**Background**
A polar research institute needs a solar-powered exploration rover for Antarctica. It drives itself over snow, records weather and snow data, and finds hidden crevasses before people travel the route. Our field team will run and repair it, in gloves and without a workshop. We build one a year.

**Goals**
- Travel at 3 km/h or more on firm snow, and run 6 h without sun at -40 °C, drawing 360 W on average.
- Collect sunlight with at least 200 W of rated panels.
- Survive three days parked in the dark.
- Climb a 15-degree drift in soft snow (rolling resistance 15% of weight), and hold there with the power off.
- Stop before a wheel reaches a crevasse that the radar finds, even one lying at 45 degrees to the track, on bare ice.
- Carry 10 kg of instruments, bolted to an M6 grid of 50 mm.
- Stop by hand or by radio.

**Constraints**
- Mass below 100 kg with instruments, for snow bridges.
- It must fit a flight crate of 1,400 x 800 x 950 mm inside, ready to drive.
- At least 140 mm of ground clearance.
- -40 to 30 °C, drifting snow, IP65.
- A 2,000 N pull from behind, to haul it out of a drift.
- Our radar is given: 220 x 180 x 60 mm, 2.2 kg. So is the 48 V supply at the station.
- Aim for EUR 45,000 in material and shop time, without instruments.
- The maker is a sheet-metal and machine shop. It welds aluminium but can't laminate composites, and one rover can't repay large tooling.

---

**What the snow asks for**

1. **Loads.** I budget 94 kg, but the pieces add up to about 108 kg, so I size for 108 kg: 1,060 N, or 265 N a wheel. That counts a 2.8 kg data logger; a full 10 kg payload makes 115 kg and adds 7% to these loads. The 15-degree drift takes 1,060 x (0.259 + 0.15 x 0.966) = 428 N. On wheels of 250 mm radius that is 27 N·m each.

2. **Energy.** 360 W for 6 h is 2,160 Wh. Using 85% of the pack, I need 2,540 Wh, and choose 48 V, 55 Ah: 2,640 Wh.

**A wide roof on a narrow keel**

3. **Four wheels, no steering joints.** Tracks spread the weight better, but add rollers and belts that ice can lock. Steered wheels need more motors and seals. I steer by driving the two sides at different speeds. With sideways grip of 0.5, a turn on the spot takes 0.5 x 1,060 x 596 / (2 x 538) = 294 N a side, or 37 N·m a wheel, and rolling on firm snow (0.08) adds 5. The drives are rated for 40 and give 80 for a short turn.

4. **A T-shaped hull.** A box between the wheels would be only 356 mm wide. The upper hull spreads over them and gives a lid of 1,006 x 614 mm. Battery and drives stay low in the keel. Five laminates on lid, walls, nose and tail give 234 W, each through its own tracker, so that a shaded face doesn't hold back the others.

5. **Welded aluminium.** A composite shell could be lighter, but the shop can't laminate and a mould for one hull is wasted money. The frame is 25.4 mm 6061 tube with 1.5 mm walls; the skins are 1.21 mm 5052 sheet.

**Getting torque out of a narrow keel**

6. **Gearmotor and chain.** Each unit is 206 mm long, so two end to end don't fit across the keel. I stagger them, with shafts 88 mm apart fore and aft, and drive each axle by an 06B chain from 15 to 30 teeth. The 0.6 N·m motor gives 0.6 x 40 x 2 x 0.85 = 41 N·m at the wheel; the gearhead alone would give 20, too little for the drift. At 3,200 rpm the wheel turns at 40 rpm: 1.05 m/s.

7. **Chain load.** At twice rated torque the chain pulls 80 N·m / 45.6 mm = 1,760 N. The gearhead's taper-roller bearings take 2,800 N. A jack screw slides the motor bracket to set the slack.

8. **Axle.** Two 6006 bearings, 74 mm apart, carry a 30 mm axle of 303 stainless. A bump of three times the wheel's load, with side grip, bends it with 800 N x 35.5 mm + 400 N x 250 mm = 128 N·m, and the chain with 1,760 N x 15.5 mm = 27. Even if all of that reached the 24 mm waist, it would make 115 MPa; the peak torque adds 29 MPa in shear. Combined, that is about 125 MPa; 303 yields at about 190. Circlips locate the outer bearing; the inner one floats, since housing and axle shrink differently.

9. **Brakes.** A spring brake of 1 N·m on each motor holds 80 N·m at the wheel, or 1,280 N for all four. The drift needs 274 N.

**Wheels that shed snow**

10. **A closed drum.** Open spokes would fill with snow. Two spun rims and two wells are welded to a 4.76 mm web, and a polycarbonate disc closes the outside. The tread is 24 EPDM segments, six a wheel, from one small mould; a full ring would need a mould over half a metre wide.

**Seeing the crevasse first**

11. **Radar in the chin.** Tilted 50 degrees, its axis meets the snow 480 mm ahead of the front axle. A boom would see further, but is exposed and takes crate length. When the axis meets a crevasse at 45 degrees, the nearer wheel's outermost cleats are 480 - 352 = 128 mm from it. At 0.3 m/s, with 0.15 s delay and a grip of 0.1, the rover stops in 45 + 46 = 91 mm; at 0.4 m/s it would need 142. It goes faster only on track that it has already sounded. The radar looks through 6 mm of polycarbonate, which is also the skid.

**Keeping the warm parts warm**

12. **Two climates.** Foam 20 mm thick surrounds the electronics on all six sides. The keel below stays cold, with units rated for -40 °C. The battery has its own foam box and a 40 W heater.

13. **Trays.** The electronics tray is a ring. The payload tray lies in its opening, over the battery, so the battery comes out without unwiring the electronics. Thirty cleats at 40 rpm beat at 20 Hz. Four mounts of 250 N/mm under some 11.5 kg ring at about 47 Hz up and down, clear of that. Rocking is slower, but stays at 30 Hz or more.

**Hauling and stopping**

14. **Tow eye.** An M10 eye sits in a 38.1 mm channel, from which two struts lead into the frame. At 2,000 N the channel sees 1,000 N x 159 mm / 1,980 mm³ = 80 MPa; 6061 beside a weld yields at roughly 100. Under the nut alone, the channel's 3.2 mm back would see some 1,000 N x 12 mm / 32 mm³ = 375 MPa and bend. So a stainless plate of 50 x 30 x 4.76 mm lies under the nut and leads the pull to the flanges. Even if only 30 mm of its length works, less the 11 mm hole, it sees 1,000 N x 11 mm / 72 mm³ = 153 MPa; 304 yields at about 205. The nut is only 5 mm high, since the eye's shank is 17 mm long, and is held by thread lock.

15. **Stop loop.** Stop button and radio stop lie in series ahead of the contactor coil, brakes and driver inputs. Opening either cuts the drives and sets the brakes.

**Making one a year**

- Frame: sawn stock, welded in a jig. Axle pilots are bored after welding, since welding pulls the plates.
- Skins, trays and motor brackets: laser-cut, and most of them bent, with radii to suit the gauge.
- Rims and wells: spun over mandrels, so they are plain round shapes.
- Housings, hubs, axles: turned, with the faces that must run true cut in one chucking where possible.
- Foam: cut flat, so that linings need no mould.
- Bought: gearmotors, chains, bearings, seals, laminates, battery, station charger, drivers, converters, switches and aerials.
- Cables: 63 silicone leads with keyed plugs. Those from the keel to the tray rise through three grommets; the lid's leads have slack for lifting it.

**Assembly and service**

1. Weld the keel frame, bore it, add upper frame and skins, then powder-coat.
2. Fit tail switches, linings, laminates, fenders, window and radar.
3. Bolt in four bench-built axle units, then gearmotors and chains.
4. Put in the end and deck foams and the electronics tray, then the battery in its foam box, its cover, the foam over it and the payload tray.
5. Close the belly hatches, fit the wheels, and screw on the lid with 22 thumb screws.

Chains, jack screws and gearmotors are reached through two belly hatches with openings of 250 x 190 mm. The lid's thumb screws are meant for gloves, but repair in gloves isn't shown: each hatch has twelve M5 screws with 3 mm sockets. A trial must settle whether they give way to thumb screws.

**Check against the brief**

| Target | Verdict |
|---|---|
| 3 km/h | Met by gearing, 3.8 km/h, but only on track already sounded; on new snow the survey speed is 1.1 km/h, which misses it. From 3 km/h it needs 479 mm to stop on ice, so the radar would have to see more than 350 mm further, on a folding boom, which is exposed and adds weight: does the institute want that? |
| 6 h dark, 360 W | To be tested: 2,244 Wh / 360 W = 6.2 h. Soft snow adds about 100 W and cuts it to 4.9 h |
| 200 W of panels | Met: 234 W |
| Three days parked | To be tested: 2,244 Wh / 26 W = 86 h |
| 15-degree drift | Torque met on average: 29 N·m a wheel with a full payload, against (0.6 - 0.1) x 80 x 0.85 = 34 with a cold drag of 0.1 N·m at each motor. Uphill the rear wheels bear more, and may draw on their short-term torque; the grip of 0.42 that it needs is to be tested |
| Hold without power | Brake torque met; grip to be tested |
| Crevasse at 45 degrees on ice | To be tested: the outermost cleat has 480 - 352 = 128 mm, and from the survey speed of 0.3 m/s the rover stops in 91; the delay and grip behind that are still to be tested on ice |
| 10 kg payload, M6 grid | Met: 25 holes at 50 mm, four of them threaded and the rest for nuts from below; the mounts sink 0.1 mm |
| Stop by hand or radio | Met by the circuit; to be proved on the rover |
| Drives itself, records weather and snow | Computer, positioning, weather probe and data logger are fitted; the software isn't shown, and must be written and tried on snow |
| Under 100 kg | Missed: about 108 kg, of which the battery is 12.4, and 115 with a full payload. More than 15 kg must come out of wheels, drives and hull; a weight list has to show where, and thinned parts need their stresses worked out again |
| Crate | Met: 1,247 x 718 x 820 mm |
| Clearance 140 mm | Met: 160 under the radar window |
| -40 to 30 °C, IP65 | To be tested in a cold chamber and under water jets; how warm the electronics get inside their foam at 30 °C has yet to be worked out |
| 2,000 N pull | To be tested: 80 MPa in the channel as a beam, 40 to 55 in the posts and about 153 in the plate under the eye's nut |
| 48 V supply, given radar | Radar met: it is fitted as given. Charging from the supply stays open until a charger is chosen. The charge socket feeds the battery's bus through fuses and the isolator, without a converter, and a full charge needs 54.6 V, which the supply can't give. A drained battery has only some 13 x 3.3 V = 43 V, less than the supply, and a charger that only boosts couldn't limit the current into it. So a charger that steps the 48 V both up and down comes with the rover, and stays at the station, where it adds no mass. At 8 A, within the socket's 10 A fuse, it fills the battery in 55 Ah / 8 A = 7 h; its current can be set lower for a weaker supply |
| EUR 45,000 | Not costed. Four identical drives, stock tube, sheet skins, bought gearmotors and one small tread mould serve it, but parts and shop hours must be priced before release |

Another weak spot is the 8 mm between cleats and keel, where snow may pack; that needs a field test.

The model that follows has neither the weight savings nor a boom yet, nor the station charger. The weight, the price and the institute's answer on the boom hold up its release.

design.py (build123d, millimetres) builds the pieces and their assembly, and ends with product, the parts list, where each made piece names the folder of its shop programs. Its other words: bodies: what moves as one, the first standing still; joins: how the copies of a body hold; joints: a tree, each at 0 in the pose drawn; couples: gears, screws, belts and cables; rolls: how it runs on the floor; cables: drawn only; order: each copy with the way it comes from, and how far; show: about six seconds of the product at work; along: threaded on before the wire is fixed; carries: the load of its use; yearly: how many are made in a year; spec: the ratings, loads, sizes and flows of such a product; drives: what moves each axis; tools: tool points with their payload; unit: two parts of one bought reducer or screw; tolerances: datums, sizes and fits that matter, by piece. Part 1 of 3:

FILE: design.py
"""Solar-powered Antarctic rover: a T-shaped welded hull on four chain-driven, skid-steered wheels."""
from functools import cache
from math import acos, asin, atan2, copysign, cos, degrees, hypot, pi, radians, sin, tan

from build123d import *


# x is across (+ left), y is along (the nose is at -y), z is up.

# ---- Stock
LINER_T, FENDER_T, SKIN, PLATE, TRAY_T, RING_T, HEAVY, DRIVE_T = 0.3, 0.91, 1.21, 1.52, 1.9, 2.28, 3.04, 4.76  # sheet gauges
WEB_T = DRIVE_T
BEND_R, TRAY_R, HEAVY_R = 1.6, 2.5, 4
TUBE, TUBE_WALL, VENT_D = 25.4, 1.5, 3  # frame tube
ANGLE, CHANNEL, SECTION_WALL = 31.75, 38.1, 3.175
FOAM_T = 20
CLINCH_HOLE = {4: 5.4, 5: 6.4, 6: 8.7}
CLEAR = {3: 3.4, 4: 4.5, 5: 5.5, 6: 6.6, 8: 9, 10: 11}

TOP, SHOULDER, CHIN, BELLY = 790, 511, 250, 167
HALF_WIDTH, HALF_LENGTH, KEEL = 307, 503, 178
WALL_LEAN, NOSE_LEAN, CHIN_LEAN = 9.5, 10, 30
GASKET_T, GASKET_GAP, RING_W = 6, 4, 32  # soft silicone foam, 25 kPa when squeezed by a third down to its spacers
SPACER = (7, 12, GASKET_GAP)
RING_Z = TOP - SKIN - GASKET_GAP - RING_T
LID_EDGE, LID_ACROSS, LID_ALONG, LID_HOLE = 15, 5, 8, 7.5
LID_SCREW_HEAD, LID_SCREW_L = (17, 9, 8), 14
PUCK_D, PUCK_H, PUCK_Y = 72, 30, 435
PUCK_CIRCLE, PUCK_HOLE, PUCK_LEADS = 48, 30, [(-7, 0), (7, 0)]
LID_CORE, PUCK_WINDOW = (544, 936), 48  # lid, rigid foam and liner are bonded into a sandwich

# ---- Solar laminates: corners as (half width, distance down the face from the lid)
PANEL_T, PAD_T = 2, 15
TAPE_T = 1.5  # foam tape takes up what the skin shrinks in the cold
NOSE_PANEL = [(271, 22), (314, 273), (154, 273), (154, 523)]
TAIL_PANEL = NOSE_PANEL[:2]
SIDE_PANEL = [(471, 39), (507, 261)]
TOP_PANEL = (540, 770)
JUNCTION_D, JUNCTION_HOLE, JUNCTION_IN = 20, 24, 10  # potted lead-out behind each laminate
END_JUNCTION, SIDE_JUNCTION, TOP_JUNCTION = (0, -100), (-160, -100), (200, -100)

# ---- Fenders
FENDER_IN, FENDER_OUT, FENDER_END = KEEL + 1, 359, 565
FLAP_ROOT, FLAP_TIP, FLAP_ANGLE = -392, -569, 22
FLAP_T, FLAP_R, FLAP_TAB = 2, 6, 32  # polycarbonate, which gives to a knock
WEDGE_HALF, WEDGE_DROP = 176, 142
FENDER_X = (FENDER_IN + FENDER_OUT) / 2
FENDER_STUDS = [(x, y) for y in (-376, -205, 205, 376) for x in (-50, 50)]
FLAP_STUDS = FENDER_STUDS[:2]

# ---- Wheels; stations run outward along the axle from the keel's side
WHEEL_R, WHEEL_W, WHEELBASE, TRACK = 250, 166, 596, 538
AXLE_Z = WHEEL_R
CLEATS, CLEAT_W, SEGMENTS = 30, 24, 6
DISC_D, DISC_T = 396, 1.5
TREAD_T, CLEAT_WALL = 2, 4  # the cleats' shoulders are cored from the rim's side
# The disc lies on the rim, sunk behind the cleats' ends. Its edge runs on under a lip of the tread, which holds it down and keeps snow out
DISC_TUCK, DISC_PLAY, LIP_T, LIP_W, LIP_SQUEEZE = 4, 1, 3, 11, 0.3
RIM_R, RIM_HALF, RIM_CROWN, RIM_SIDE_R, RIM_CORNER = 241, 76, 47, 208, 6
# A well on each side of the web runs out to the rim's eye, so that the drum is welded shut. Snow falls out of the inner one; the disc closes the outer one
RIM_EYE, WELL_FOOT, WELL_FLOOR, WELL_CORNER = 170, 122, 140, 3
WHEEL_VENT_AT, WHEEL_VENT = (110, 0), (19, 0.3)  # the drum breathes through a membrane
SPOKE_W, SPOKE_FROM, SPOKE_TO, SPOKE_FILLET = 16, 82, 227, 12
WHEEL_MID = TRACK / 2 - KEEL
WHEEL_BOLTS, WHEEL_CIRCLE, WHEEL_PILOT = 6, 100, 60

# ---- Axle unit
FIT, LEAD_IN = 0.04, 0.5
AXLE_D, COLLAR_D, STUB_D = 30, 35, 16
BEARING_D, BEARING_W, INNER_RING_D, OUTER_RING_BORE = 55, 13, 38, 47  # 6006-2RS
BEARING_IN, BEARING_OUT = -25, 49
SEAT_D, HOUSING_BORE = AXLE_D + 0.01, BEARING_D + 0.02  # tight on the axle; free in the housing, which shrinks 0.04 on to it at -40 C
WAIST_D, COLLAR_L = 24, 4
CLIP_T, CLIP_GROOVE_D, CLIP_GROOVE_W = 2, 58, 2.15  # DIN 472, 55 x 2
SEAL_BORE, SEAL_W = 40, 7  # DIN 3760, 40 x 55 x 7
HOUSING_FROM, HOUSING_TO, BARREL_D = -26, 73, 66
FLANGE_D, FLANGE_T, PILOT_D, PILOT_L = 116, 17, 75, 8
HOUSING_BOLTS, HOUSING_CIRCLE, HOUSING_THREAD_L = 6, 95, 12  # tapped blind, so that no water passes the screws
O_RING_BORE, O_RING_CORD, O_GROOVE_W, O_GROOVE_DEPTH = 105, 2.5, 3.175, 1.9  # face seal on the skin, round the screws
SLEEVE_FROM, HUB_FROM, HUB_TO = BEARING_OUT + BEARING_W, 75, 113
SLEEVE_CORD, SLEEVE_GLAND_D, SLEEVE_GLAND_L = 1.5, 32.4, 2  # its O-ring shuts the way along the axle, under the lip seal
HUB_FACE = WHEEL_MID - WEB_T / 2
HUB_D, HUB_FLANGE_T, HUB_BOSS_D, HUB_PILOT_L = 116, 12, 48, 6
LABYRINTH_BORE, LABYRINTH_D, LABYRINTH_L = 68, 74, 8
AXLE_FROM, AXLE_SHOULDER, AXLE_TO = -56, HUB_TO - 1, 160
RELIEF_D, RELIEF_W, END_THREAD_L = 13, 4, 18
KEY_W, KEY_H, KEY_L, KEY_DEPTH, KEYWAY_TO = 8, 7, 25, 4, 18.3  # DIN 6885
KEY_STATIONS = (-40, 94)
BOSS_D, BOSS_FLANGE_D, BOSS_FLANGE_T, BOSS_L, BOSS_PILOT, BOSS_PLAY = 26, 62, 3, 15, 16, 0.2
BOSS_SEAT = AXLE_TO - WHEEL_MID - RIM_HALF
DISC_SCREW_L, DISC_SCREW_HEAD, DISC_THREAD_L = 20, 13.44, 14  # ISO 10642 M6, flush in the disc's centre
# Washers as bore, diameter, thickness; the first three bridge a shaft's end, and are thick for it
HUB_WASHER, END_WASHER, SPROCKET_WASHER = (17, 40, 6), (8.4, 38, 6.35), (5.5, 24, DRIVE_T)
BRACKET_WASHER, WINDOW_WASHER, STUD_WASHER = (8.4, 16, 1.6), (4.3, 9, 0.8), (5.3, 15, 1.2)  # the last is ISO 7093, for soft ears and wide holes

# ---- Chain stage, ISO 606 06B-1
PITCH, ROLLER_D, SEAT_R, CHAIN_INSIDE, LINK_H, LINK_T = 9.525, 6.35, 3.25, 5.72, 8.2, 1.2
BIG_TEETH, SMALL_TEETH, LINKS, TOOTH_W, ADDENDUM = 30, 15, 50, 5.3, 1.8
CENTRES, CHAIN_ANGLE, CHAIN_AT = 129, 110, -34
BIG_HUB_D, BIG_FROM, SMALL_HUB_D, SMALL_FROM = 48, AXLE_FROM - 1, 30, -53
SMALL_TO = CHAIN_AT + TOOTH_W / 2

# ---- Gearmotor and its bracket
# The chain pulls 880 N at rated torque and 1760 N at the peak, so the gearhead is of the 70 mm class with taper-roller bearings for 2800 N
GEAR_RATIO, MOTOR_RPM, MOTOR_NM, EFFICIENCY = 40, 3200, 0.6, 0.85
GEAR_FACE, GEAR_D, GEAR_L, GEAR_PILOT, GEAR_CIRCLE = -58, 70, 80, 52, 62
MOTOR_D, MOTOR_L, BRAKE_L, ENCODER_L, ROTOR_D, ROTOR_SHAFT = 60, 78, 32, 16, 36, 8
SHAFT_D, SHAFT_COLLAR, SHAFT_KEY, SHAFT_KEY_L, SHAFT_KEY_DEPTH, SHAFT_KEYWAY_TO = 16, 20, 5, 18, 3, 10.3
MOTOR_SOCKETS = {"phase": -GEAR_L - MOTOR_L + 16, "brake": -GEAR_L - MOTOR_L - BRAKE_L / 2, "encoder": -GEAR_L - MOTOR_L - BRAKE_L - ENCODER_L / 2}
DRIVE_FACE = -SKIN - DRIVE_T
BRACKET_L, BRACKET_INSIDE, BRACKET_W, BRACKET_STUD, SLOT_L = 76, 86, 156, 8, 16
BRACKET_STUDS = [(a, b) for a in (-20, 20) for b in (-66, 66)]
# A jack screw in a block on the drive plate bears on the edge of the bracket's wall, and sets the chain's slack
JACK_BLOCK, JACK_HEIGHT, JACK_GAP, JACK_SCREW_L = (15.875, 19, 19.05), 12.5, 13, 35

# ---- Frame
RIB_Y, FLOOR_BARS = 462, (-388, -130, 0, 130, 462)
FLOOR_Z, DECK_Z = BELLY + SKIN, SHOULDER + SKIN
RAIL_X = KEEL + DRIVE_FACE - TUBE / 2
FRAME_INSIDE = RAIL_X - TUBE / 2
RAIL_L, POST_L = 2 * RIB_Y + TUBE, DECK_Z - FLOOR_Z - 2 * TUBE
AXLE_POSTS = [end * WHEELBASE / 2 + 90 for end in (-1, 1)]  # beside each housing, against the wheel's tilting moment; the welds stay clear of its seat
DRIVE_PLATE_Y, DRIVE_PLATE_Z = (-430, 405), (FLOOR_Z + 8, DECK_Z - 10)
DRIVE_WINDOWS = [(-188, 160, 150, 385), (130, 238, 150, 295), (-450, -362, 150, 295), (-188, -30, 400, 476), (-400, -228, 445, 476), (225, 365, 445, 476)]
JIG_HOLES = [(end * WHEELBASE / 2 + 45, AXLE_Z + 80) for end in (-1, 1)]  # pin the plates in the welding jig, and hold the frame on the mill
TOW_L, TOW_PLATE, TOW_NUT = 350, (50, 30, DRIVE_T), (16, 5)  # the nut is low, since the eye's shank is short
TIE_LOOP, TIE_BASE, TIE_YS = 18, 3, (215, 400)
TIE_X, TIE_Z = FRAME_INSIDE - TIE_BASE - TIE_LOOP / 2, DECK_Z - TUBE / 2

# ---- Belly hatches, one under each pair of drives: chains, jack screws, gearmotors, radar and tail switches are reached through them
HATCH, HATCH_OPENING, HATCH_CORNER, HATCH_EDGE, HATCH_ROW, HATCH_SCREW_L = (292, 232), (250, 190), 12, 9, 4, 10
HATCH_Y = -(FLOOR_BARS[0] + FLOOR_BARS[1]) / 2
HATCH_GASKET_T, HATCH_GAP = 3, 2  # soft silicone foam, squeezed by a third down to its spacers
HATCH_SPACER = (5.3, 10, HATCH_GAP)

# ---- Tail fittings as (across, up the face) with their holes
STOP_AT, ISOLATOR_AT, VENT_AT, TOW_AT = (0, -335), (-90, -432), (120, -432), (0, -505)
CHARGE_AT, RELEASE_AT, PROBE_AT = (0, -432), (60, -432), (110, -320)
SWITCH_BAR_AT = -392
SWITCH_D, SWITCH_HOLE, VENT_HOLE, BARREL_L, STOP_DEPTH, SOCKET_DEPTH = 22, 22.5, 12.5, 10, 48, 26
NOTCH_W, NOTCH_TO, KEY_PLAY = 3.2, 24.1 - SWITCH_HOLE / 2, 0.2  # key notch of both switches, IEC 60947-5-1
ISOLATOR_POSTS = {"battery": (-14, 4), "bus": (14, 4), "solar": (0, -15)}
ISOLATOR_EARS, ISOLATOR_STUDS = (88, 18), [(-35, 0), (35, 0)]  # the studs take the switching torque

# ---- Radar
# It looks ahead and down through the chin: its axis meets the snow 480 ahead of the front axle. A crevasse at 45 degrees is then 128 from where the nearer wheel's outermost cleats bear.
# On snow that it hasn't sounded the rover keeps to the survey speed, and stops in 91 on ice (grip 0.1, 0.15 s for radar, computer and brakes).
# It goes faster only back along a track that it has sounded; the watchdog reads the wheels' speed, and stops it otherwise
SURVEY_SPEED = 300  # mm/s
RADAR, RADAR_Y, RADAR_Z, RADAR_TILT = (220, 180, 60), -475, 254, 50
RADAR_STUD_X, RADAR_STUD_YS, RADAR_BRACKET_L = 126, (-60, 60), 150
RADAR_STUDS = [(s * RADAR_STUD_X, y) for s in (-1, 1) for y in RADAR_STUD_YS]
OPENING_W, OPENING_TOP, OPENING_END, OPENING_CORNER, OPENING_REACH = 240, 26, -425, 12, 8
# The window's face is the chin; the skin lies behind it. Screws from inside clamp it to a welded frame, on the flanges of its inserts, which set the tape's squeeze
WINDOW_T, WINDOW_GAP, WINDOW_TOP, WINDOW_END, WINDOW_RAMP, WINDOW_EDGE = 6, 1, 2.5, -380, 15, 1
WINDOW_FRAME_HALF, WINDOW_FRAME_TOP, WINDOW_FRAME_PLAY, WINDOW_TAPE_R = 174, 5, 0.5, 2.5
INSERT_D, INSERT_L, INSERT_FLANGE, INSERT_HOLE_L = 5.6, 4, 7.9, 4.5
WINDOW_HOLE, WINDOW_SCREW_L, WINDOW_SCREW_X = 5.5, 10, 160  # the holes let the window shrink in the cold
CHIN_SCREWS = [(k * WINDOW_SCREW_X / 5, -16) for k in range(-5, 6, 2)] + [(s * WINDOW_SCREW_X, -80) for s in (-1, 1)]
BELLY_SCREWS = [(s * WINDOW_SCREW_X, -495) for s in (-1, 1)] + [(k * 66, OPENING_END + 12) for k in range(-2, 3)]
CREASE = CHIN + (WINDOW_T + WINDOW_GAP) * cos(radians(NOSE_LEAN)) / sin(radians(NOSE_LEAN + CHIN_LEAN))

# ---- Battery box
BATTERY, BATTERY_PLAY, HEATER_T = (205, 270, 155), 3, 2
HEADROOM, BATTERY_PAD, BATTERY_PAD_Y = 8, (200, 20, 12), 118  # two soft pads, squeezed by a third, hold the pack down
BOX_X, COVER_Y = BATTERY[0] / 2 + BATTERY_PLAY + FOAM_T, BATTERY[1] / 2 + BATTERY_PLAY + FOAM_T + SKIN
BOX_H, BOX_LIP, BOX_Z = HEATER_T + BATTERY[2] + HEADROOM + 2 * FOAM_T, 18, FLOOR_Z + TUBE
BOX_Y, COVER_PLAY = round(COVER_Y) - 4, 1.5
BOX_SCREWS = [(x * (BOX_X + 10), y) for x in (-1, 1) for y in (-110, 110)]
BATTERY_WAY, BATTERY_SOCKET = (0, 70), (34, 45)  # one keyed socket, which stands out of the cover
BATTERY_PINS = {"plus": (7, -4), "minus": (-7, -4), "data": (0, 8)}
HEATER_TAIL, HEATER_PLUG = 20, (0, round(COVER_Y) + 18)
GROMMET_HOLE, GROMMET_BORE = 50, 42

# ---- Trays and electronics
# The electronics tray is a ring. The payload tray lies in its bay, over the battery, and lifts out on four screws and two plugs
TRAY, BAY, PAYLOAD_TRAY, TRAY_RIM, GRID = (510, 880), (362, 330), (354, 310), 18, 50
# The cleats beat at up to 20 Hz. Stiff trays on mounts of 250 N/mm ring at 30 Hz or more with the rated payload, so that no speed meets them.
# That payload sinks the mounts 0.1, and reaches their snubbers at 18 g
MOUNT_D, MOUNT_H, RIVET_NUT_D, RIVET_NUT_LIP = 30, 35, 7, 1
ELECTRONICS_MOUNTS, PAYLOAD_MOUNTS = (-420, -200, 310), (-120, 120)
MOUNT_YS = ELECTRONICS_MOUNTS + PAYLOAD_MOUNTS
MOUNT_TOP = DECK_Z + RIVET_NUT_LIP + MOUNT_H
TRAY_Z, PAYLOAD_Z = MOUNT_TOP + TRAY_T, MOUNT_TOP + HEAVY
FRONT_WAY, POWER_WAY, SIGNAL_WAY = WAYS = (0, -262), (50, 325), (-50, 325)
EAR_T, EAR_W, SOCKET_H = 4, 14, 8
RESISTOR_AT = (115, 440)
# Cased units: size, fixing holes, and sockets by name
UNITS = {
    "Motor driver": ((96, 72, 24), [(x, y) for x in (-55, 55) for y in (-25, 25)], {"phase": (0, -24), "encoder": (0, -4), "feed": (-30, 6), "bus in": (-18, 26), "bus out": (18, 26)}),
    "Solar tracker": ((116, 60, 30), [(-65, 0), (65, 0)], {"in": (42, 0), "out": (-42, 0)}),
    "Converter": ((74, 70, 30), [(-44, 0), (44, 0)], {"in": (24, 24), "out": (-24, 24)}),
    "Computer": ((150, 105, 50), [(x, y) for x in (-82, 82) for y in (-38, 38)], {name: (60 - 20 * k, 42) for k, name in enumerate(("supply", "modem", "inertial", "radio", "radar", "bus", "payload"))}),
    "Module": ((76, 50, 22), [(-45, 0), (45, 0)], {"data": (24, -12), "aerial": (-24, -12), "second": (-24, 12)}),
    "Contactor": ((46, 46, 48), [(-30, 0), (30, 0)], {"in": (8, -11), "out": (8, 11), "coil": (-12, 0)}),
    "Brake chopper": ((76, 50, 30), [(-45, 0), (45, 0)], {"feed": (24, 0), "left": (-24, -12), "right": (-24, 12)}),
    "Brake resistor": ((160, 50, 18), [(-87, 0), (87, 0)], {"lead": (-65, 0)}),
    "Science payload": ((180, 150, 110), [(x * 2 * GRID, y * GRID) for x in (-1, 1) for y in (-1, 1)], {"data": (-50, -55), "probe": (-50, 55)}),
}
# Places on the tray as (x, y, turn)
LANE_X = 217
DRIVERS_AT = [(115, -252, 0), (-115, -252, 0), (-185, 385, 180), (185, 385, 180)]
TRACKERS_AT = [(s * LANE_X, y, -90) for s, y in ((1, -225), (1, -75), (1, 75), (-1, 75), (-1, -75))]
CONVERTERS_AT = [(5, -395, 0), (-62, 398, 0)]
COMPUTER_AT, CONTACTOR_AT, CHOPPER_AT = (-150, -355, 0), (-35, 232, 0), (60, 405, 0)
MODULES_AT = {"Inertial unit": (5, -325, 0), "Satellite modem": (165, -385, 0), "Radio": (165, -328, 0)}
TRAY_UNITS = [*[("Motor driver", at) for at in DRIVERS_AT], *[("Solar tracker", at) for at in TRACKERS_AT], *[("Converter", at) for at in CONVERTERS_AT], ("Computer", COMPUTER_AT),
              *[("Module", at) for at in MODULES_AT.values()], ("Contactor", CONTACTOR_AT), ("Brake chopper", CHOPPER_AT)]
BOARD_T, BOARD_HOLE, BOARD_EDGE, BOARD_CORNER, STANDOFF_L, STANDOFF_D = 1.6, 3.2, 6, 3, 10, 4.2
POWER_BOARD, POWER_BOARD_AT, POWER_POSTS = (230, 110), (130, 232), [(-20, -8), (-20, 17), (46, 12)]
SAFETY_BOARD, SAFETY_BOARD_AT = (150, 90), (-170, 225)
POWER_PLUGS = {"minus": (-92, 23), "plus": (-92, -5), "contactor in": (-62, 0), "contactor out": (-62, 28), "precharge": (94, -6), "governor": (95, 47),
               **{name: (-8 + 22 * k, 46) for k, name in enumerate(("chopper", "drive 3", "drive 4", "drive 2", "drive 1"))},
               **{name: (-88 + 19.5 * k, -46) for k, name in enumerate(("heater", "24 V", "12 V", "solar switch", "charge", *[f"solar {n}" for n in range(1, 6)]))}}
SAFETY_PLUGS = {**{f"brake {k + 1}": (-52 + 15 * k, 37) for k in range(4)}, "coil": (24, 37), "stop": (46, 4), "radio": (46, 24),
                "release": (-54, 4), "governor": (-54, -16), "bus in": (-30, -37), "bus out": (-13, -37), "precharge": (14, -37), "supply": (44, -37)}

# ---- Warm box: foam on all six sides of the trays, inside the frame. The keel under it is a cold bay, with units rated for -40 C
WALL_FOAM_L, WALL_FOAM_TOP, WALL_FOAM_H = 930, -17, 236
END_FOAM_Y, END_FOAM_H, END_FOAM_WAY = 450, 230, 143
SHOULDER_FOAM_X, DECK_FOAM_W, FOAM_PLAY = (180, 323), 358, 1


def wall_x(z):
    return HALF_WIDTH + (TOP - z) * tan(radians(WALL_LEAN))


def nose_y(z):
    """How far the nose's skin reaches ahead of the middle at height z."""
    if z < CREASE:
        return nose_y(CREASE) - (CREASE - z) * tan(radians(CHIN_LEAN))
    return HALF_LENGTH + (TOP - z) * tan(radians(NOSE_LEAN))


def polar(r, angle):
    return r * cos(radians(angle)), r * sin(radians(angle))


def circle_of(count, d, start=0):
    return [polar(d / 2, start + 360 * k / count) for k in range(count)]


def pitch_r(teeth):
    return PITCH / 2 / sin(pi / teeth)


def board_holes(size):
    """Three down each end; the power board has three more between its fuses."""
    x, y = size[0] / 2 - BOARD_EDGE, size[1] / 2 - BOARD_EDGE
    return [(a, b) for a in (-x, x) for b in (-y, 0, y)] + (POWER_POSTS if size == POWER_BOARD else [])


def lid_screws():
    """Place and heading of each lid screw; the heads line up with the edge."""
    x, y = HALF_WIDTH - LID_EDGE, HALF_LENGTH - LID_EDGE
    sides = [(s * x, -y + 2 * y * k / (LID_ALONG - 1), 90) for s in (-1, 1) for k in range(1, LID_ALONG - 1)]
    ends = [(-x + 2 * x * k / (LID_ACROSS - 1), s * y, 0) for s in (-1, 1) for k in range(1, LID_ACROSS - 1)]
    return sides + ends + [(a * x, b * y, -45 * a * b) for a in (-1, 1) for b in (-1, 1)]


def hatch_screws():
    """Evenly spaced round the hatch's edge."""
    (x, y), last = (side / 2 - HATCH_EDGE for side in HATCH), HATCH_ROW - 1
    return [(x * (2 * i / last - 1), y * (2 * j / last - 1)) for i in range(HATCH_ROW) for j in range(HATCH_ROW) if {i, j} & {0, last}]


def on_tray(x, y, turn):
    return Pos(x, y, TRAY_Z) * Rot(0, 0, turn)


# ---- Faces and places
NOSE = Plane((0, -HALF_LENGTH, TOP), x_dir=(1, 0, 0), z_dir=(0, -cos(radians(NOSE_LEAN)), sin(radians(NOSE_LEAN))))
CHIN_FACE = Plane((0, -nose_y(CREASE), CREASE), x_dir=(1, 0, 0), z_dir=(0, -cos(radians(CHIN_LEAN)), -sin(radians(CHIN_LEAN))))
BELLY_FACE = Plane((0, 0, BELLY), x_dir=(-1, 0, 0), z_dir=(0, 0, -1))
WINDOW_FACES = [(CHIN_FACE, CHIN_SCREWS), (BELLY_FACE, BELLY_SCREWS)]
RAMP_FACE = Plane((0, WINDOW_END, BELLY - WINDOW_GAP - WINDOW_EDGE), x_dir=(1, 0, 0), z_dir=(0, sin(radians(WINDOW_RAMP)), -cos(radians(WINDOW_RAMP))))
WALL = Plane((HALF_WIDTH, 0, TOP), x_dir=(0, 1, 0), z_dir=(cos(radians(WALL_LEAN)), 0, sin(radians(WALL_LEAN))))
HALF_TURN, FLIP = Rot(0, 0, 180), Rot(180, 0, 0)
SIDES = [Location(), HALF_TURN]
TAIL = HALF_TURN * NOSE.location
CORNERS = {"front left": (1, -1), "front right": (-1, -1), "rear right": (-1, 1), "rear left": (1, 1)}
AXLES = [Plane((s * KEEL, e * WHEELBASE / 2, AXLE_Z), x_dir=(0, s, 0), z_dir=(s, 0, 0)).location for s, e in CORNERS.values()]
CHAIN_LINE = Rot(0, 0, CHAIN_ANGLE)
TO_MOTOR = CHAIN_LINE * Pos(CENTRES, 0, 0)
JACK = Pos(-BRACKET_L / 2, -(BRACKET_INSIDE + HEAVY) / 2, DRIVE_FACE) * FLIP
MOTORS = [axle * Pos(*polar(CENTRES, CHAIN_ANGLE), GEAR_FACE) for axle in AXLES]
RESISTORS = [side * Plane((KEEL + DRIVE_FACE, *RESISTOR_AT), x_dir=(0, -1, 0), z_dir=(-1, 0, 0)).location for side in SIDES]
RADAR_FACE = Pos(0, RADAR_Y, RADAR_Z) * Rot(-RADAR_TILT, 0, 0)
TOW_FLOOR = TAIL * Pos(*TOW_AT, -SKIN - SECTION_WALL)
STRUT_L = (TOW_FLOOR.position.Y - RIB_Y - TUBE / 2) / cos(radians(NOSE_LEAN))
LID_HOLES = [(x, y) for x, y, _ in lid_screws()]
HATCH_HOLES = [(x, y + end * HATCH_Y) for end in (-1, 1) for x, y in hatch_screws()]
PUCK_SCREWS = [(x, y + end * PUCK_Y) for end in (-1, 1) for x, y in circle_of(4, PUCK_CIRCLE, 45)]
HOUSING_HOLES = circle_of(HOUSING_BOLTS, HOUSING_CIRCLE)
WHEEL_HOLES = circle_of(WHEEL_BOLTS, WHEEL_CIRCLE)
GEAR_HOLES = circle_of(4, GEAR_CIRCLE, 45)
MOUNTS = [(s * RAIL_X, y) for y in MOUNT_YS for s in (-1, 1)]
STANDOFFS = [(x + a, y + b) for size, (x, y) in ((POWER_BOARD, POWER_BOARD_AT), (SAFETY_BOARD, SAFETY_BOARD_AT)) for a, b in board_holes(size)]
TRAY_SCREWS = [tuple((on_tray(*at) * Pos(*hole)).position)[:2] for kind, at in TRAY_UNITS for hole in UNITS[kind][1]]
PAYLOAD_SCREWS = UNITS["Science payload"][1]
BOARD_Z = MOUNT_TOP + STANDOFF_L
HEATER_Z = BOX_Z + SKIN + FOAM_T
BATTERY_Z = HEATER_Z + HEATER_T
COVER_Z = BOX_Z + SKIN + BOX_H
RIB_SPAN = RIB_Y - TUBE - 2 * FOAM_PLAY
STANCHION_X = wall_x(DECK_Z + TUBE) - (SKIN + TUBE / 2) / cos(radians(WALL_LEAN))
STANCHION_L = (RING_Z - DECK_Z - TUBE) / cos(radians(WALL_LEAN))
BEAM_HALF = wall_x(DECK_Z + TUBE / 2) - SKIN - 2


# ---- Sketches that several pieces share
def beside(points, t):
    """The polyline that runs t to the left of the given one."""
    ways = [(Vector(b) - Vector(a)).normalized() for a, b in zip(points, points[1:])]
    lefts = [Vector(-w.Y, w.X) for w in ways]
    mitres = [(a + b) / (1 + a.dot(b)) for a, b in zip([lefts[0], *lefts], [*lefts, lefts[-1]])]
    return [(x + t * m.X, y + t * m.Y) for (x, y), m in zip(points, mitres)]


def bent(points, t, r):
    """The section of a bent sheet: one face runs through the points, the metal lies to their left."""
    inner = beside(points, t)
    with BuildSketch() as section:
        Polygon(*points, *inner[::-1], align=None)
        for k in range(1, len(points) - 1):
            a, b, c = map(Vector, points[k - 1:k + 2])
            turns_left = (b - a).cross(c - b).Z > 0
            for corner, radius in ((points[k], r + t * turns_left), (inner[k], r + t * (not turns_left))):
                fillet(section.vertices().sort_by_distance((*corner, 0))[0], radius)
    return section.sketch


def mirrored(half):
    """A symmetric outline from the corners of its +x half."""
    return [*half, *[(-x, y) for x, y in half[::-1]]]


def outline(points, plane=Plane.XY):
    with BuildSketch(plane) as sketch:
        Polygon(*points, align=None)
    return sketch.sketch


def discs(places, d, plane=Plane.XY):
    with BuildSketch(plane) as sketch:
        with Locations(*places):
            Circle(d / 2)
    return sketch.sketch


def pierce(places, d, plane=Plane.XY, reach=10):
    """Through holes in the sheet that lies at the plane."""
    extrude(discs(places, d, plane), amount=reach, both=True, mode=Mode.SUBTRACT)


def turned(profile):
    """Revolves a profile of (diameter, station) about z."""
    revolve(outline([(d / 2, z) for d, z in profile], Plane.XZ), Axis.Z)


def rod(d, z0, z1, places=((0, 0),), mode=Mode.ADD):
    extrude(discs(places, d, Plane.XY.offset(z0)), amount=z1 - z0, mode=mode)


def block(w, l, z0, z1, places=((0, 0),), r=0, mode=Mode.ADD):
    with BuildSketch(Plane.XY.offset(z0)) as sketch:
        with Locations(*places):
            RectangleRounded(w, l, r) if r else Rectangle(w, l)
    extrude(sketch.sketch, amount=z1 - z0, mode=mode)


def hexagon(across, z0, z1, mode=Mode.ADD):
    with BuildSketch(Plane.XY.offset(z0)) as sketch:
        RegularPolygon(across / 2, 6, major_radius=False)
    extrude(sketch.sketch, amount=z1 - z0, mode=mode)


def key_outline(length, width, x, station):
    """A round-ended key along z, on the plane at x."""
    with BuildSketch(Plane.YZ.offset(x)) as sketch:
        with Locations((0, station)):
            SlotOverall(length, width, rotation=90)
    return sketch.sketch


def keyway(width, to, z0, z1):
    block(to, width, z0, z1, [(to / 2, 0)], mode=Mode.SUBTRACT)


# ---- Frame
def tube(length, start=0, end=0, holes=(), d=VENT_D):
    """Square tube along z about its middle; start and end are mitres toward x, and holes go through its -x wall."""
    with BuildPart() as part:
        with BuildSketch():
            Rectangle(TUBE, TUBE)
            Rectangle(TUBE - 2 * TUBE_WALL, TUBE - 2 * TUBE_WALL, mode=Mode.SUBTRACT)
        extrude(amount=length / 2 + TUBE, both=True)
        for way, mitre in ((-1, start), (1, end)):
            cut = Plane((0, 0, way * length / 2), z_dir=(-sin(radians(mitre)), 0, cos(radians(mitre))))
            split(bisect_by=cut, keep=Keep.TOP if way < 0 else Keep.BOTTOM)
        if holes:
            extrude(discs([(0, z) for z in holes], d, Plane.YZ), amount=-TUBE, mode=Mode.SUBTRACT)
    return part.part


def make_lower_rail():
    return tube(RAIL_L)


def make_upper_rail():
    return tube(RAIL_L, holes=MOUNT_YS, d=RIVET_NUT_D)


def make_keel_post():
    return tube(POST_L, holes=[0])


def make_floor_bar():
    return tube(2 * FRAME_INSIDE, holes=[0])


def make_shoulder_beam():
    return tube(2 * BEAM_HALF, WALL_LEAN, -WALL_LEAN)


def make_outrigger():
    return tube(BEAM_HALF - FRAME_INSIDE, 0, -WALL_LEAN)


def make_stanchion():
    return tube(STANCHION_L, -WALL_LEAN, -WALL_LEAN, holes=[0])


def angle_bar(length):
    with BuildPart() as part:
        a, w = ANGLE, SECTION_WALL
        extrude(outline([(0, 0), (a, 0), (a, w), (w, w), (w, a), (0, a)]), amount=length / 2, both=True)
    return part.part


def make_switch_bar():
    """Backs the tail's skin where a hand strikes the stop button."""
    return angle_bar(TOW_L)


def make_radar_bracket():
    with BuildPart() as part:
        add(angle_bar(RADAR_BRACKET_L))
        pierce([(FRAME_INSIDE - RADAR_STUD_X, z) for z in RADAR_STUD_YS], 5, Plane.XZ)
    return part.part


def make_tow_bar():
    """A channel with its back on the tail's skin; two struts lead its load into the frame."""
    with BuildPart() as part:
        half, w = CHANNEL / 2, SECTION_WALL
        extrude(outline(mirrored([(half, 0), (half, CHANNEL), (half - w, CHANNEL), (half - w, w)])), amount=TOW_L / 2, both=True)
        pierce([(0, 0)], CLEAR[10], Plane.XZ)
    return part.part


def make_tow_plate():
    """Lies in the channel under the eye's nut, and leads the pull to the flanges."""
    with BuildPart() as part:
        block(*TOW_PLATE[:2], 0, TOW_PLATE[2], r=2)
        pierce([(0, 0)], CLEAR[10])
    return part.part


def make_tow_strut():
    return tube(STRUT_L, 0, NOSE_LEAN, holes=[0])


def make_cable_tie():
    with BuildPart() as part:
        centre = [(TIE_BASE + TIE_LOOP / 2, 0)]
        block(TIE_BASE, 19, -9.5, 9.5, [(TIE_BASE / 2, 0)])
        rod(TIE_LOOP + 2.4, -2.4, 2.4, centre)
        rod(TIE_LOOP, -2.4, 2.4, centre, Mode.SUBTRACT)
    return part.part


def drive_plate_holes():
    """Axle centres, housing holes, bracket studs and resistor screws as (y, z)."""
    axles = [(end * WHEELBASE / 2, AXLE_Z) for end in (-1, 1)]
    studs = [(Pos(*axle) * TO_MOTOR * Pos(*at)).position for axle in axles for at in BRACKET_STUDS]
    screws = [(RESISTOR_AT[0] + x, RESISTOR_AT[1] + y) for x, y in UNITS["Brake resistor"][1]]
    return axles, [(y + a, z + b) for y, z in axles for a, b in HOUSING_HOLES], [(p.X, p.Y) for p in studs], screws


def make_drive_plate():
    """Pilots and housing holes are cut in the welded keel frame, in line with those of the other plate."""
    axles, bolts, studs, screws = drive_plate_holes()
    (front, back), (low, high) = DRIVE_PLATE_Y, DRIVE_PLATE_Z
    with BuildPart() as part:
        block(back - front, high - low, 0, DRIVE_T, [((front + back) / 2, (low + high) / 2)], r=6)
        for y0, y1, z0, z1 in DRIVE_WINDOWS:
            block(y1 - y0, z1 - z0, 0, DRIVE_T, [((y0 + y1) / 2, (z0 + z1) / 2)], r=12, mode=Mode.SUBTRACT)
        for places, d in ((axles, PILOT_D), (bolts + JIG_HOLES, CLEAR[6]), (studs, BRACKET_STUD), (screws, 4)):
            pierce(places, d)
    return part.part


def make_jack_block():
    """Welded to the drive plate; its screw runs along x."""
    w, l, h = JACK_BLOCK
    with BuildPart() as part:
        block(w, l, 0, h)
        pierce([(0, JACK_HEIGHT)], 6, Plane.YZ)
    return part.part


# ---- Hull
HULL_SECTION = [(KEEL, BELLY), (KEEL, SHOULDER), (wall_x(SHOULDER), SHOULDER), (wall_x(RING_Z), RING_Z)]
NOSE_SECTION = [(-nose_y(z), z) for z in (RING_Z, CREASE, BELLY)]


def make_flank():
    """Keel side, shoulder and upper wall in one sheet."""
    axles, bolts, _, _ = drive_plate_holes()
    ends = [(-y, z) for y, z in beside([(-nose_y(z), z) for z in (TOP, CREASE, BELLY - 10)], SKIN)]
    with BuildPart() as part:
        extrude(Plane.XZ * bent(HULL_SECTION, SKIN, BEND_R), amount=nose_y(CREASE), both=True)
        extrude(outline(mirrored(ends), Plane.YZ), amount=2 * KEEL + TUBE, both=True, mode=Mode.INTERSECT)
        pierce(axles, PILOT_D + 3, Plane.YZ.offset(KEEL))
        pierce(bolts, CLEAR[6] + 1.4, Plane.YZ.offset(KEEL))
        pierce([(FENDER_X + x, y) for x, y in FENDER_STUDS], 5, Plane.XY.offset(SHOULDER))
        pierce([SIDE_JUNCTION], JUNCTION_HOLE, WALL)
    return part.part


def hull_end(holes):
    with BuildPart() as part:
        extrude(Plane.YZ * bent(NOSE_SECTION, SKIN, BEND_R), amount=2 * KEEL, both=True)
        edge = [(KEEL, 0), *HULL_SECTION[1:3], (wall_x(TOP), TOP)]
        extrude(outline(mirrored(edge), Plane.XZ), amount=TOP, both=True, mode=Mode.INTERSECT)
        for at, d in [(END_JUNCTION, JUNCTION_HOLE), *holes]:
            pierce([at], d, NOSE)
    return part.part


def open_chin(hole=WINDOW_HOLE):
    """The radar's opening runs from under the crease round into the belly, with the window's screws about it."""
    with BuildSketch(CHIN_FACE) as opening:
        with Locations((0, -OPENING_TOP)):
            RectangleRounded(OPENING_W, OPENING_W, OPENING_CORNER, align=(Align.CENTER, Align.MAX))
    extrude(opening.sketch, amount=OPENING_REACH, both=True, mode=Mode.SUBTRACT)
    pierce(CHIN_SCREWS, hole, CHIN_FACE)


def open_belly(z, hole=WINDOW_HOLE):
    block(OPENING_W, OPENING_W, z - OPENING_REACH, z + OPENING_REACH, [(0, OPENING_END - OPENING_W / 2)], r=OPENING_CORNER, mode=Mode.SUBTRACT)
    pierce(BELLY_SCREWS, hole, Plane.XY.offset(z))


def make_nose():
    with BuildPart() as part:
        add(hull_end([]))
        open_chin()
    return part.part


def make_tail():
    with BuildPart() as part:
        add(hull_end([*[(at, SWITCH_HOLE) for at in (STOP_AT, ISOLATOR_AT, CHARGE_AT, RELEASE_AT, PROBE_AT)], (VENT_AT, VENT_HOLE), (TOW_AT, CLEAR[10])]))
        with BuildSketch(NOSE):
            with Locations(STOP_AT, ISOLATOR_AT):
                Rectangle(NOTCH_W, NOTCH_TO, align=(Align.CENTER, Align.MIN))
        extrude(amount=-SKIN, mode=Mode.SUBTRACT)
        pierce([(ISOLATOR_AT[0] + x, ISOLATOR_AT[1] + y) for x, y in ISOLATOR_STUDS], 5, NOSE)
    return part.part


def make_belly():
    with BuildPart() as part:
        block(2 * (KEEL - SKIN), 2 * (nose_y(BELLY) - SKIN * cos(radians(CHIN_LEAN))), 0, SKIN)
        open_belly(0)
        block(*HATCH_OPENING, 0, SKIN, [(0, -HATCH_Y), (0, HATCH_Y)], r=HATCH_CORNER, mode=Mode.SUBTRACT)
        pierce(HATCH_HOLES, CLINCH_HOLE[5])
    return part.part


def make_belly_hatch():
    with BuildPart() as part:
        block(*HATCH, 0, PLATE, r=HATCH_EDGE)
        pierce(hatch_screws(), CLEAR[5])
    return part.part


def make_belly_gasket():
    with BuildPart() as part:
        block(*HATCH, 0, HATCH_GASKET_T, r=HATCH_EDGE)
        block(*HATCH_OPENING, 0, HATCH_GASKET_T, r=HATCH_CORNER, mode=Mode.SUBTRACT)
        pierce(hatch_screws(), HATCH_SPACER[1] + 0.5)
    return part.part


def lid_ring(half_x, half_y, t, hole):
    with BuildPart() as part:
        block(2 * half_x, 2 * half_y, 0, t, r=2)
        block(2 * (HALF_WIDTH - RING_W), 2 * (HALF_LENGTH - RING_W), 0, t, r=10, mode=Mode.SUBTRACT)
        pierce(LID_HOLES, hole)
    return part.part


def make_lid_flange():
    return lid_ring(HALF_WIDTH + 1, HALF_LENGTH + 1, RING_T, CLINCH_HOLE[6])


def make_lid_gasket():
    return lid_ring(HALF_WIDTH, HALF_LENGTH, GASKET_T, SPACER[1])


def make_lid():
    with BuildPart() as part:
        block(2 * HALF_WIDTH, 2 * HALF_LENGTH, 0, SKIN, r=2)
        pierce(LID_HOLES, LID_HOLE)
        pierce([(0, -PUCK_Y), (0, PUCK_Y)], PUCK_HOLE)
        pierce(PUCK_SCREWS, CLEAR[4])
        pierce([TOP_JUNCTION], JUNCTION_HOLE)
    return part.part


def lid_layer(t):
    with BuildPart() as part:
        block(*LID_CORE, 0, t, r=8)
        block(PUCK_WINDOW, PUCK_WINDOW, 0, t, [(0, -PUCK_Y), (0, PUCK_Y)], r=4, mode=Mode.SUBTRACT)
        pierce([TOP_JUNCTION], JUNCTION_HOLE, reach=t)
    return part.part


def make_lid_foam():
    return lid_layer(FOAM_T)


def make_lid_liner():
    return lid_layer(LINER_T)


def chin_section(end, top):
    """The skin's outer face, from y = end on the belly round the corner to top short of the crease."""
    z = CREASE - top * cos(radians(CHIN_LEAN))
    return [(end, BELLY), NOSE_SECTION[-1], (-nose_y(z), z)]


WINDOW_SECTION, TAPE_SQUEEZE = chin_section(WINDOW_END, WINDOW_TOP), TAPE_T - WINDOW_GAP


def make_window_frame():
    """Backs the skin all round the radar's opening; it runs on between the rails to the first floor bar"""
    section = beside(chin_section(FLOOR_BARS[0] - TUBE / 2, WINDOW_FRAME_TOP)[::-1], SKIN)
    with BuildPart() as part:
        extrude(Plane.YZ * bent(section, HEAVY, HEAVY_R), amount=WINDOW_FRAME_HALF, both=True)
        block(2 * TUBE, RAIL_L + 2 * WINDOW_FRAME_PLAY, BELLY, FLOOR_Z + TUBE, [(s * (FRAME_INSIDE - WINDOW_FRAME_PLAY + TUBE), 0) for s in (-1, 1)], mode=Mode.SUBTRACT)
        open_chin()
        open_belly(BELLY)
    return part.part


def make_window_tape():
    """Soft silicone foam, stuck to the window and squeezed by a third: it only seals"""
    with BuildPart() as part:
        extrude(Plane.YZ * bent(beside(WINDOW_SECTION, -TAPE_SQUEEZE / 2), TAPE_T, WINDOW_TAPE_R), amount=KEEL, both=True)
        open_chin(INSERT_FLANGE + 1)
        open_belly(BELLY, INSERT_FLANGE + 1)
    return part.part


def window_blank():
    with BuildPart() as part:
        extrude(Plane.YZ * bent(beside(WINDOW_SECTION, WINDOW_GAP), WINDOW_T, WINDOW_T), amount=KEEL, both=True)
    return part.part


def make_radar_window():
    """White polycarbonate over the whole chin and the front of the belly: it passes radio waves, and is the skid.
    Its top edge runs out flush with the nose, and its rear edge is a ramp, so that neither catches crust."""
    with BuildPart() as part:
        add(window_blank())
        for face in (NOSE, RAMP_FACE):
            split(bisect_by=face, keep=Keep.BOTTOM)
        for face, places in WINDOW_FACES:
            extrude(discs(places, INSERT_D, face), amount=WINDOW_GAP + INSERT_HOLE_L, mode=Mode.SUBTRACT)
    return part.part


def make_window_insert():
    """Its flange lies on the window; the knurls aren't drawn"""
    with BuildPart() as part:
        turned([(4, -WINDOW_GAP), (INSERT_FLANGE, -WINDOW_GAP), (INSERT_FLANGE, 0), (INSERT_D, 0), (INSERT_D, INSERT_L), (4, INSERT_L)])
    return part.part


# ---- Warm box
def foam(w, l, holes=(), d=JUNCTION_HOLE, at=(0, 0), notches=()):
    """Closed-cell lining; notches are (width, length, places)"""
    with BuildPart() as part:
        block(w, l, 0, FOAM_T, [at])
        if holes:
            pierce(holes, d, reach=FOAM_T)
        for notch_w, notch_l, places in notches:
            block(notch_w, notch_l, 0, FOAM_T, places, mode=Mode.SUBTRACT)
    return part.part


OVER_TUBE = TUBE + 2 * FOAM_PLAY


def make_wall_foam():
    """On the stanchions' inner faces; notched over the beams."""
    foot = WALL_FOAM_TOP - WALL_FOAM_H
    return foam(WALL_FOAM_L, WALL_FOAM_H, [SIDE_JUNCTION], at=(0, foot + WALL_FOAM_H / 2), notches=[(OVER_TUBE, 12, [(y, foot) for y in (-RIB_Y, 0, RIB_Y)])])


def make_shoulder_foam():
    return foam(SHOULDER_FOAM_X[1] - SHOULDER_FOAM_X[0], RIB_SPAN)


def make_end_foam():
    """Half of an end wall; it stands on the shoulder beam, between the wall foams."""
    edge = lambda up: (wall_x(DECK_Z + TUBE + up) - (SKIN + TUBE + FOAM_T) / cos(radians(WALL_LEAN)) - FOAM_PLAY / 2, up)
    with BuildPart() as part:
        extrude(outline([(0, 0), edge(0), edge(END_FOAM_H), (0, END_FOAM_H)]), amount=FOAM_T / 2, both=True)
        pierce([(0, END_FOAM_WAY)], JUNCTION_HOLE, reach=FOAM_T)
    return part.part


def deck_foam(y0, y1, *notches):
    """Lies loose on the upper rails, where its notches round the mounts keep it in place."""
    between = lambda places: [(x, y) for x, y in places if y0 < y < y1]
    mounts = [(copysign(DECK_FOAM_W / 2, x), y) for x, y in between(MOUNTS)]
    room = MOUNT_D + 6
    return foam(DECK_FOAM_W, y1 - y0, between(WAYS), GROMMET_BORE, (0, (y0 + y1) / 2), [(DECK_FOAM_W - 2 * RAIL_X + room, room, mounts), *notches])


DECK_FOAM_Y = (BAY[1] / 2 - FOAM_PLAY, RIB_Y - OVER_TUBE / 2)


def make_front_deck_foam():
    return deck_foam(-DECK_FOAM_Y[1], -DECK_FOAM_Y[0])


def make_rear_deck_foam():
    return deck_foam(*DECK_FOAM_Y)


def make_hatch_foam():
    """Lifts out through the bay; notched round the outriggers."""
    half, edge = DECK_FOAM_Y[0] - FOAM_PLAY, DECK_FOAM_W / 2
    return deck_foam(-half, half, (2 * (edge - FRAME_INSIDE + FOAM_PLAY), OVER_TUBE, [(-edge, 0), (edge, 0)]))


# ---- Solar laminates, sensors and fenders
def face_outline(corners):
    return mirrored([(x, -down) for x, down in corners][::-1])


TOP_OUTLINE = mirrored([(TOP_PANEL[0] / 2, end * TOP_PANEL[1] / 2) for end in (-1, 1)])


def laminate(points, junction, behind):
    with BuildPart() as part:
        extrude(outline(points), amount=PANEL_T, dir=(0, 0, 1))
        rod(JUNCTION_D, -behind - JUNCTION_IN, 0, [junction])
    return part.part


def make_nose_panel():
    return laminate(face_outline(NOSE_PANEL), END_JUNCTION, PAD_T)


def make_tail_panel():
    return laminate(face_outline(TAIL_PANEL), END_JUNCTION, PAD_T)


def make_side_panel():
    return laminate(face_outline(SIDE_PANEL), SIDE_JUNCTION, TAPE_T)


def make_top_panel():
    return laminate(TOP_OUTLINE, TOP_JUNCTION, TAPE_T)


def backing(points, junction, t):
    """Foam under a laminate; at nose and tail it is thick, and takes knocks."""
    with BuildPart() as part:
        extrude(outline(points), amount=t, dir=(0, 0, 1))
        pierce([junction], JUNCTION_HOLE, reach=t)
    return part.part


def make_nose_pad():
    return backing(face_outline(NOSE_PANEL), END_JUNCTION, PAD_T)


def make_tail_pad():
    return backing(face_outline(TAIL_PANEL), END_JUNCTION, PAD_T)


def make_side_tape():
    return backing(face_outline(SIDE_PANEL), SIDE_JUNCTION, TAPE_T)


def make_top_tape():
    return backing(TOP_OUTLINE, TOP_JUNCTION, TAPE_T)


def make_antenna_puck():
    with BuildPart() as part:
        rod(PUCK_D, 0, PUCK_H)
        fillet(part.edges().sort_by(Axis.Z)[-1], 1)
        rod(10, -12, 0, PUCK_LEADS)
        rod(4, 0, 9, circle_of(4, PUCK_CIRCLE, 45), Mode.SUBTRACT)
    return part.part


def make_lid_screw():
    w, l, h = LID_SCREW_HEAD
    with BuildPart() as part:
        block(w, l, 0, h, r=1.5)
        rod(6, -LID_SCREW_L, 0)
    return part.part


def make_fender():
    with BuildPart() as part:
        block(FENDER_OUT - FENDER_IN, FENDER_END - FLAP_ROOT, 0, FENDER_T, [(0, (FENDER_END + FLAP_ROOT) / 2)], r=3)
        pierce(FENDER_STUDS, CLEAR[6])
    return part.part

def make_flap():
    tip = (FLAP_TIP, -(FLAP_ROOT - FLAP_TIP) * tan(radians(FLAP_ANGLE)))
    with BuildPart() as part:
        extrude(Plane.YZ * bent([tip, (FLAP_ROOT, 0), (FLAP_ROOT + FLAP_TAB, 0)], FLAP_T, FLAP_R), amount=(FENDER_OUT - FENDER_IN) / 2, both=True)
        pierce(FLAP_STUDS, CLEAR[6])
    return part.part


WEDGE = [(WEDGE_HALF, 0), (0, -WEDGE_DROP), (-WEDGE_HALF, 0)]


def make_wedge():
    """Keeps snow from packing between the wheels."""
    short = FENDER_T * WEDGE_HALF / hypot(WEDGE_HALF, WEDGE_DROP)
    legs = [(y - short * y / WEDGE_DROP, z - short * (z == 0)) for y, z in WEDGE]
    with BuildPart() as part:
        extrude(Plane.YZ * bent(legs[::-1], FENDER_T, BEND_R), amount=(FENDER_OUT - FENDER_IN) / 2 - FENDER_T, both=True)
    return part.part


def make_wedge_cheek():
    with BuildPart() as part:
        with BuildSketch() as sketch:
            Polygon(*WEDGE, align=None)
            fillet(sketch.vertices().sort_by(Axis.Y)[0], BEND_R + FENDER_T)
        extrude(amount=FENDER_T, dir=(0, 0, 1))
    return part.part


# ---- Wheel
RIM_SECTION = [(0, 0), (RIM_SIDE_R, 0), (RIM_R, RIM_HALF - RIM_CROWN), (RIM_R, RIM_HALF - WEB_T / 2)]
WELL_SECTION = [(0, 0), (WELL_FLOOR / 2, 0), (RIM_EYE / 2, RIM_HALF - WEB_T / 2 - SKIN / 4)]


def make_outer_rim():
    with BuildPart() as part:
        revolve(Plane.XZ * bent([(RIM_EYE / 2, 0), *RIM_SECTION[1:]], SKIN, RIM_CORNER), Axis.Z)
    return part.part


def make_inner_rim():
    with BuildPart() as part:
        add(make_outer_rim())
        pierce([WHEEL_VENT_AT], VENT_D)
    return part.part


def make_wheel_well():
    with BuildPart() as part:
        revolve(Plane.XZ * bent([(WELL_FOOT / 2, 0), *WELL_SECTION[1:]], SKIN, WELL_CORNER), Axis.Z)
    return part.part


def make_wheel_vent():
    with BuildPart() as part:
        rod(WHEEL_VENT[0], 0, WHEEL_VENT[1])
    return part.part


def make_wheel_web():
    with BuildPart() as part:
        rod(2 * RIM_R, 0, WEB_T)
        pierce([(0, 0)], WHEEL_PILOT)
        pierce(WHEEL_HOLES, CLEAR[8])
        with BuildSketch() as windows:
            Circle(SPOKE_TO)
            Circle(SPOKE_FROM, mode=Mode.SUBTRACT)
            with PolarLocations(RIM_R / 2, WHEEL_BOLTS):
                Rectangle(RIM_R, SPOKE_W, mode=Mode.SUBTRACT)
            fillet(windows.vertices(), SPOKE_FILLET)
        extrude(amount=WEB_T, mode=Mode.SUBTRACT)
    return part.part


def drum_section(grow=0):
    """Half section of the rim's outside, grown by the tread's thickness if wanted."""
    half = [(r, z - RIM_HALF) for r, z in RIM_SECTION[1:3]]
    side = beside([(0, -RIM_HALF), *half, *[(r, -z) for r, z in half[::-1]], (0, RIM_HALF)], -grow)
    with BuildSketch(Plane.XZ) as section:
        Polygon(*side, align=None)
        fillet([v for v in section.vertices() if v.X > 1], RIM_CORNER + SKIN + grow)
    return section.sketch


SEGMENT_ARC, LIP_FROM = 360 / SEGMENTS, RIM_HALF + DISC_T - LIP_SQUEEZE
CLEAT_ANGLES = [(k + 0.5) * 360 / CLEATS - SEGMENT_ARC / 2 for k in range(CLEATS // SEGMENTS)]


def cleat_plan(width, tip, angles):
    """Cleats as seen along the axle, from under the disc out to the radius tip."""
    root = DISC_D / 2 - 10
    with BuildSketch() as plan:
        with Locations(*[Rot(0, 0, angle) * Pos((root + tip) / 2, 0) for angle in angles]):
            Rectangle(tip - root, width)
    return plan.sketch


def tread_seat():
    """The room inside the tread: the rim, and the groove for the disc's edge."""
    with BuildPart() as part:
        revolve(drum_section().rotate(Axis.Z, -90), Axis.Z, 180)
        rod(DISC_D + 2 * (DISC_TUCK + DISC_PLAY), RIM_HALF, LIP_FROM)
    return part.part


def cleat_core(angle):
    """A pocket in each shoulder of one cleat, as far as a core that draws along x reaches through its mouth."""
    half, reach = CLEAT_W / 2 - CLEAT_WALL, RIM_HALF - 1
    across = lambda r, t: r * sin(radians(angle)) + t * cos(radians(angle))
    mouth = [(across(RIM_R, -half), RIM_CROWN), (across(RIM_R, half), RIM_CROWN), (across(RIM_SIDE_R, half), reach), (across(RIM_SIDE_R, -half), reach)]
    with BuildPart() as part:
        extrude(outline(mouth, Plane.YZ), amount=WHEEL_R, dir=(1, 0, 0))
        mirror(about=Plane.XY)
        extrude(cleat_plan(2 * half, WHEEL_R - CLEAT_WALL, [angle]), amount=RIM_HALF, both=True, mode=Mode.INTERSECT)
    return part.part


def make_tread_segment():
    """A sixth of the tread; the cleats run straight across and down both shoulders."""
    r, root, top = DISC_D / 2, RIM_HALF - LIP_T, LIP_FROM + LIP_T
    lip = [(r, root), (r + LIP_W, root), (r + LIP_W, top), (r, top)]
    with BuildPart() as part:
        for section in (drum_section(TREAD_T), outline(lip, Plane.XZ)):
            revolve(section.rotate(Axis.Z, -SEGMENT_ARC / 2), Axis.Z, SEGMENT_ARC)
        extrude(cleat_plan(CLEAT_W, WHEEL_R + 2, CLEAT_ANGLES), amount=WHEEL_W / 2, both=True)
        rod(2 * WHEEL_R, -WHEEL_W / 2, WHEEL_W / 2, mode=Mode.INTERSECT)
        rod(DISC_D, -WHEEL_W, WHEEL_W, mode=Mode.SUBTRACT)
        add([tread_seat(), *map(cleat_core, CLEAT_ANGLES)], mode=Mode.SUBTRACT)
    return part.part


def make_wheel_disc():
    with BuildPart() as part:
        rod(DISC_D + 2 * DISC_TUCK, 0, DISC_T)
        pierce([(0, 0)], BOSS_PILOT + BOSS_PLAY)
    return part.part


BOSS_BACK = [(BOSS_D - 2 * LEAD_IN, -BOSS_L), (BOSS_D, LEAD_IN - BOSS_L), (BOSS_D, -BOSS_FLANGE_T), (BOSS_FLANGE_D, -BOSS_FLANGE_T)]
BOSS_FRONT = [(BOSS_FLANGE_D, 0), (BOSS_PILOT, 0), (BOSS_PILOT, DISC_T)]
BOSS_COUNTERSINK = [(DISC_SCREW_HEAD, DISC_T), (CLEAR[6], DISC_T - (DISC_SCREW_HEAD - CLEAR[6]) / 2)]
BOSS_SOCKET = [(STUB_D + BOSS_PLAY + 2 * LEAD_IN, -BOSS_L), (STUB_D + BOSS_PLAY, LEAD_IN - BOSS_L), (STUB_D + BOSS_PLAY, BOSS_SEAT), (CLEAR[6], BOSS_SEAT)]


def make_disc_boss():
    """Its pilot centres the disc, which is bonded to its flange. It slips over the axle's stub and seats on its end."""
    with BuildPart() as part:
        turned([*BOSS_BACK, *BOSS_FRONT, *BOSS_COUNTERSINK, *BOSS_SOCKET[::-1]])
    return part.part


# ---- Axle unit: each profile is (diameter, station)
WAIST_FROM, WAIST_TO, WAIST_RAMP = BEARING_IN + BEARING_W + COLLAR_L, BEARING_OUT - COLLAR_L, 7
WAIST = [(COLLAR_D, WAIST_FROM), (WAIST_D, WAIST_FROM + WAIST_RAMP), (WAIST_D, WAIST_TO - WAIST_RAMP), (COLLAR_D, WAIST_TO)]


def axle_profile(seat=SEAT_D):
    slip, c = AXLE_D - FIT, LEAD_IN
    inboard = [(slip - 4 * c, AXLE_FROM), (slip, AXLE_FROM + 2 * c), (slip, BEARING_IN - 1), (seat, BEARING_IN), (seat, BEARING_IN + BEARING_W), (COLLAR_D, BEARING_IN + BEARING_W)]
    outboard = [(COLLAR_D, BEARING_OUT), (seat, BEARING_OUT), (seat, SLEEVE_FROM), (slip, SLEEVE_FROM + 1), (slip, AXLE_SHOULDER - 2 * c), (slip - 4 * c, AXLE_SHOULDER),
                (STUB_D, AXLE_SHOULDER), (STUB_D, AXLE_TO - 1.5), (STUB_D - 3, AXLE_TO)]
    return inboard, outboard
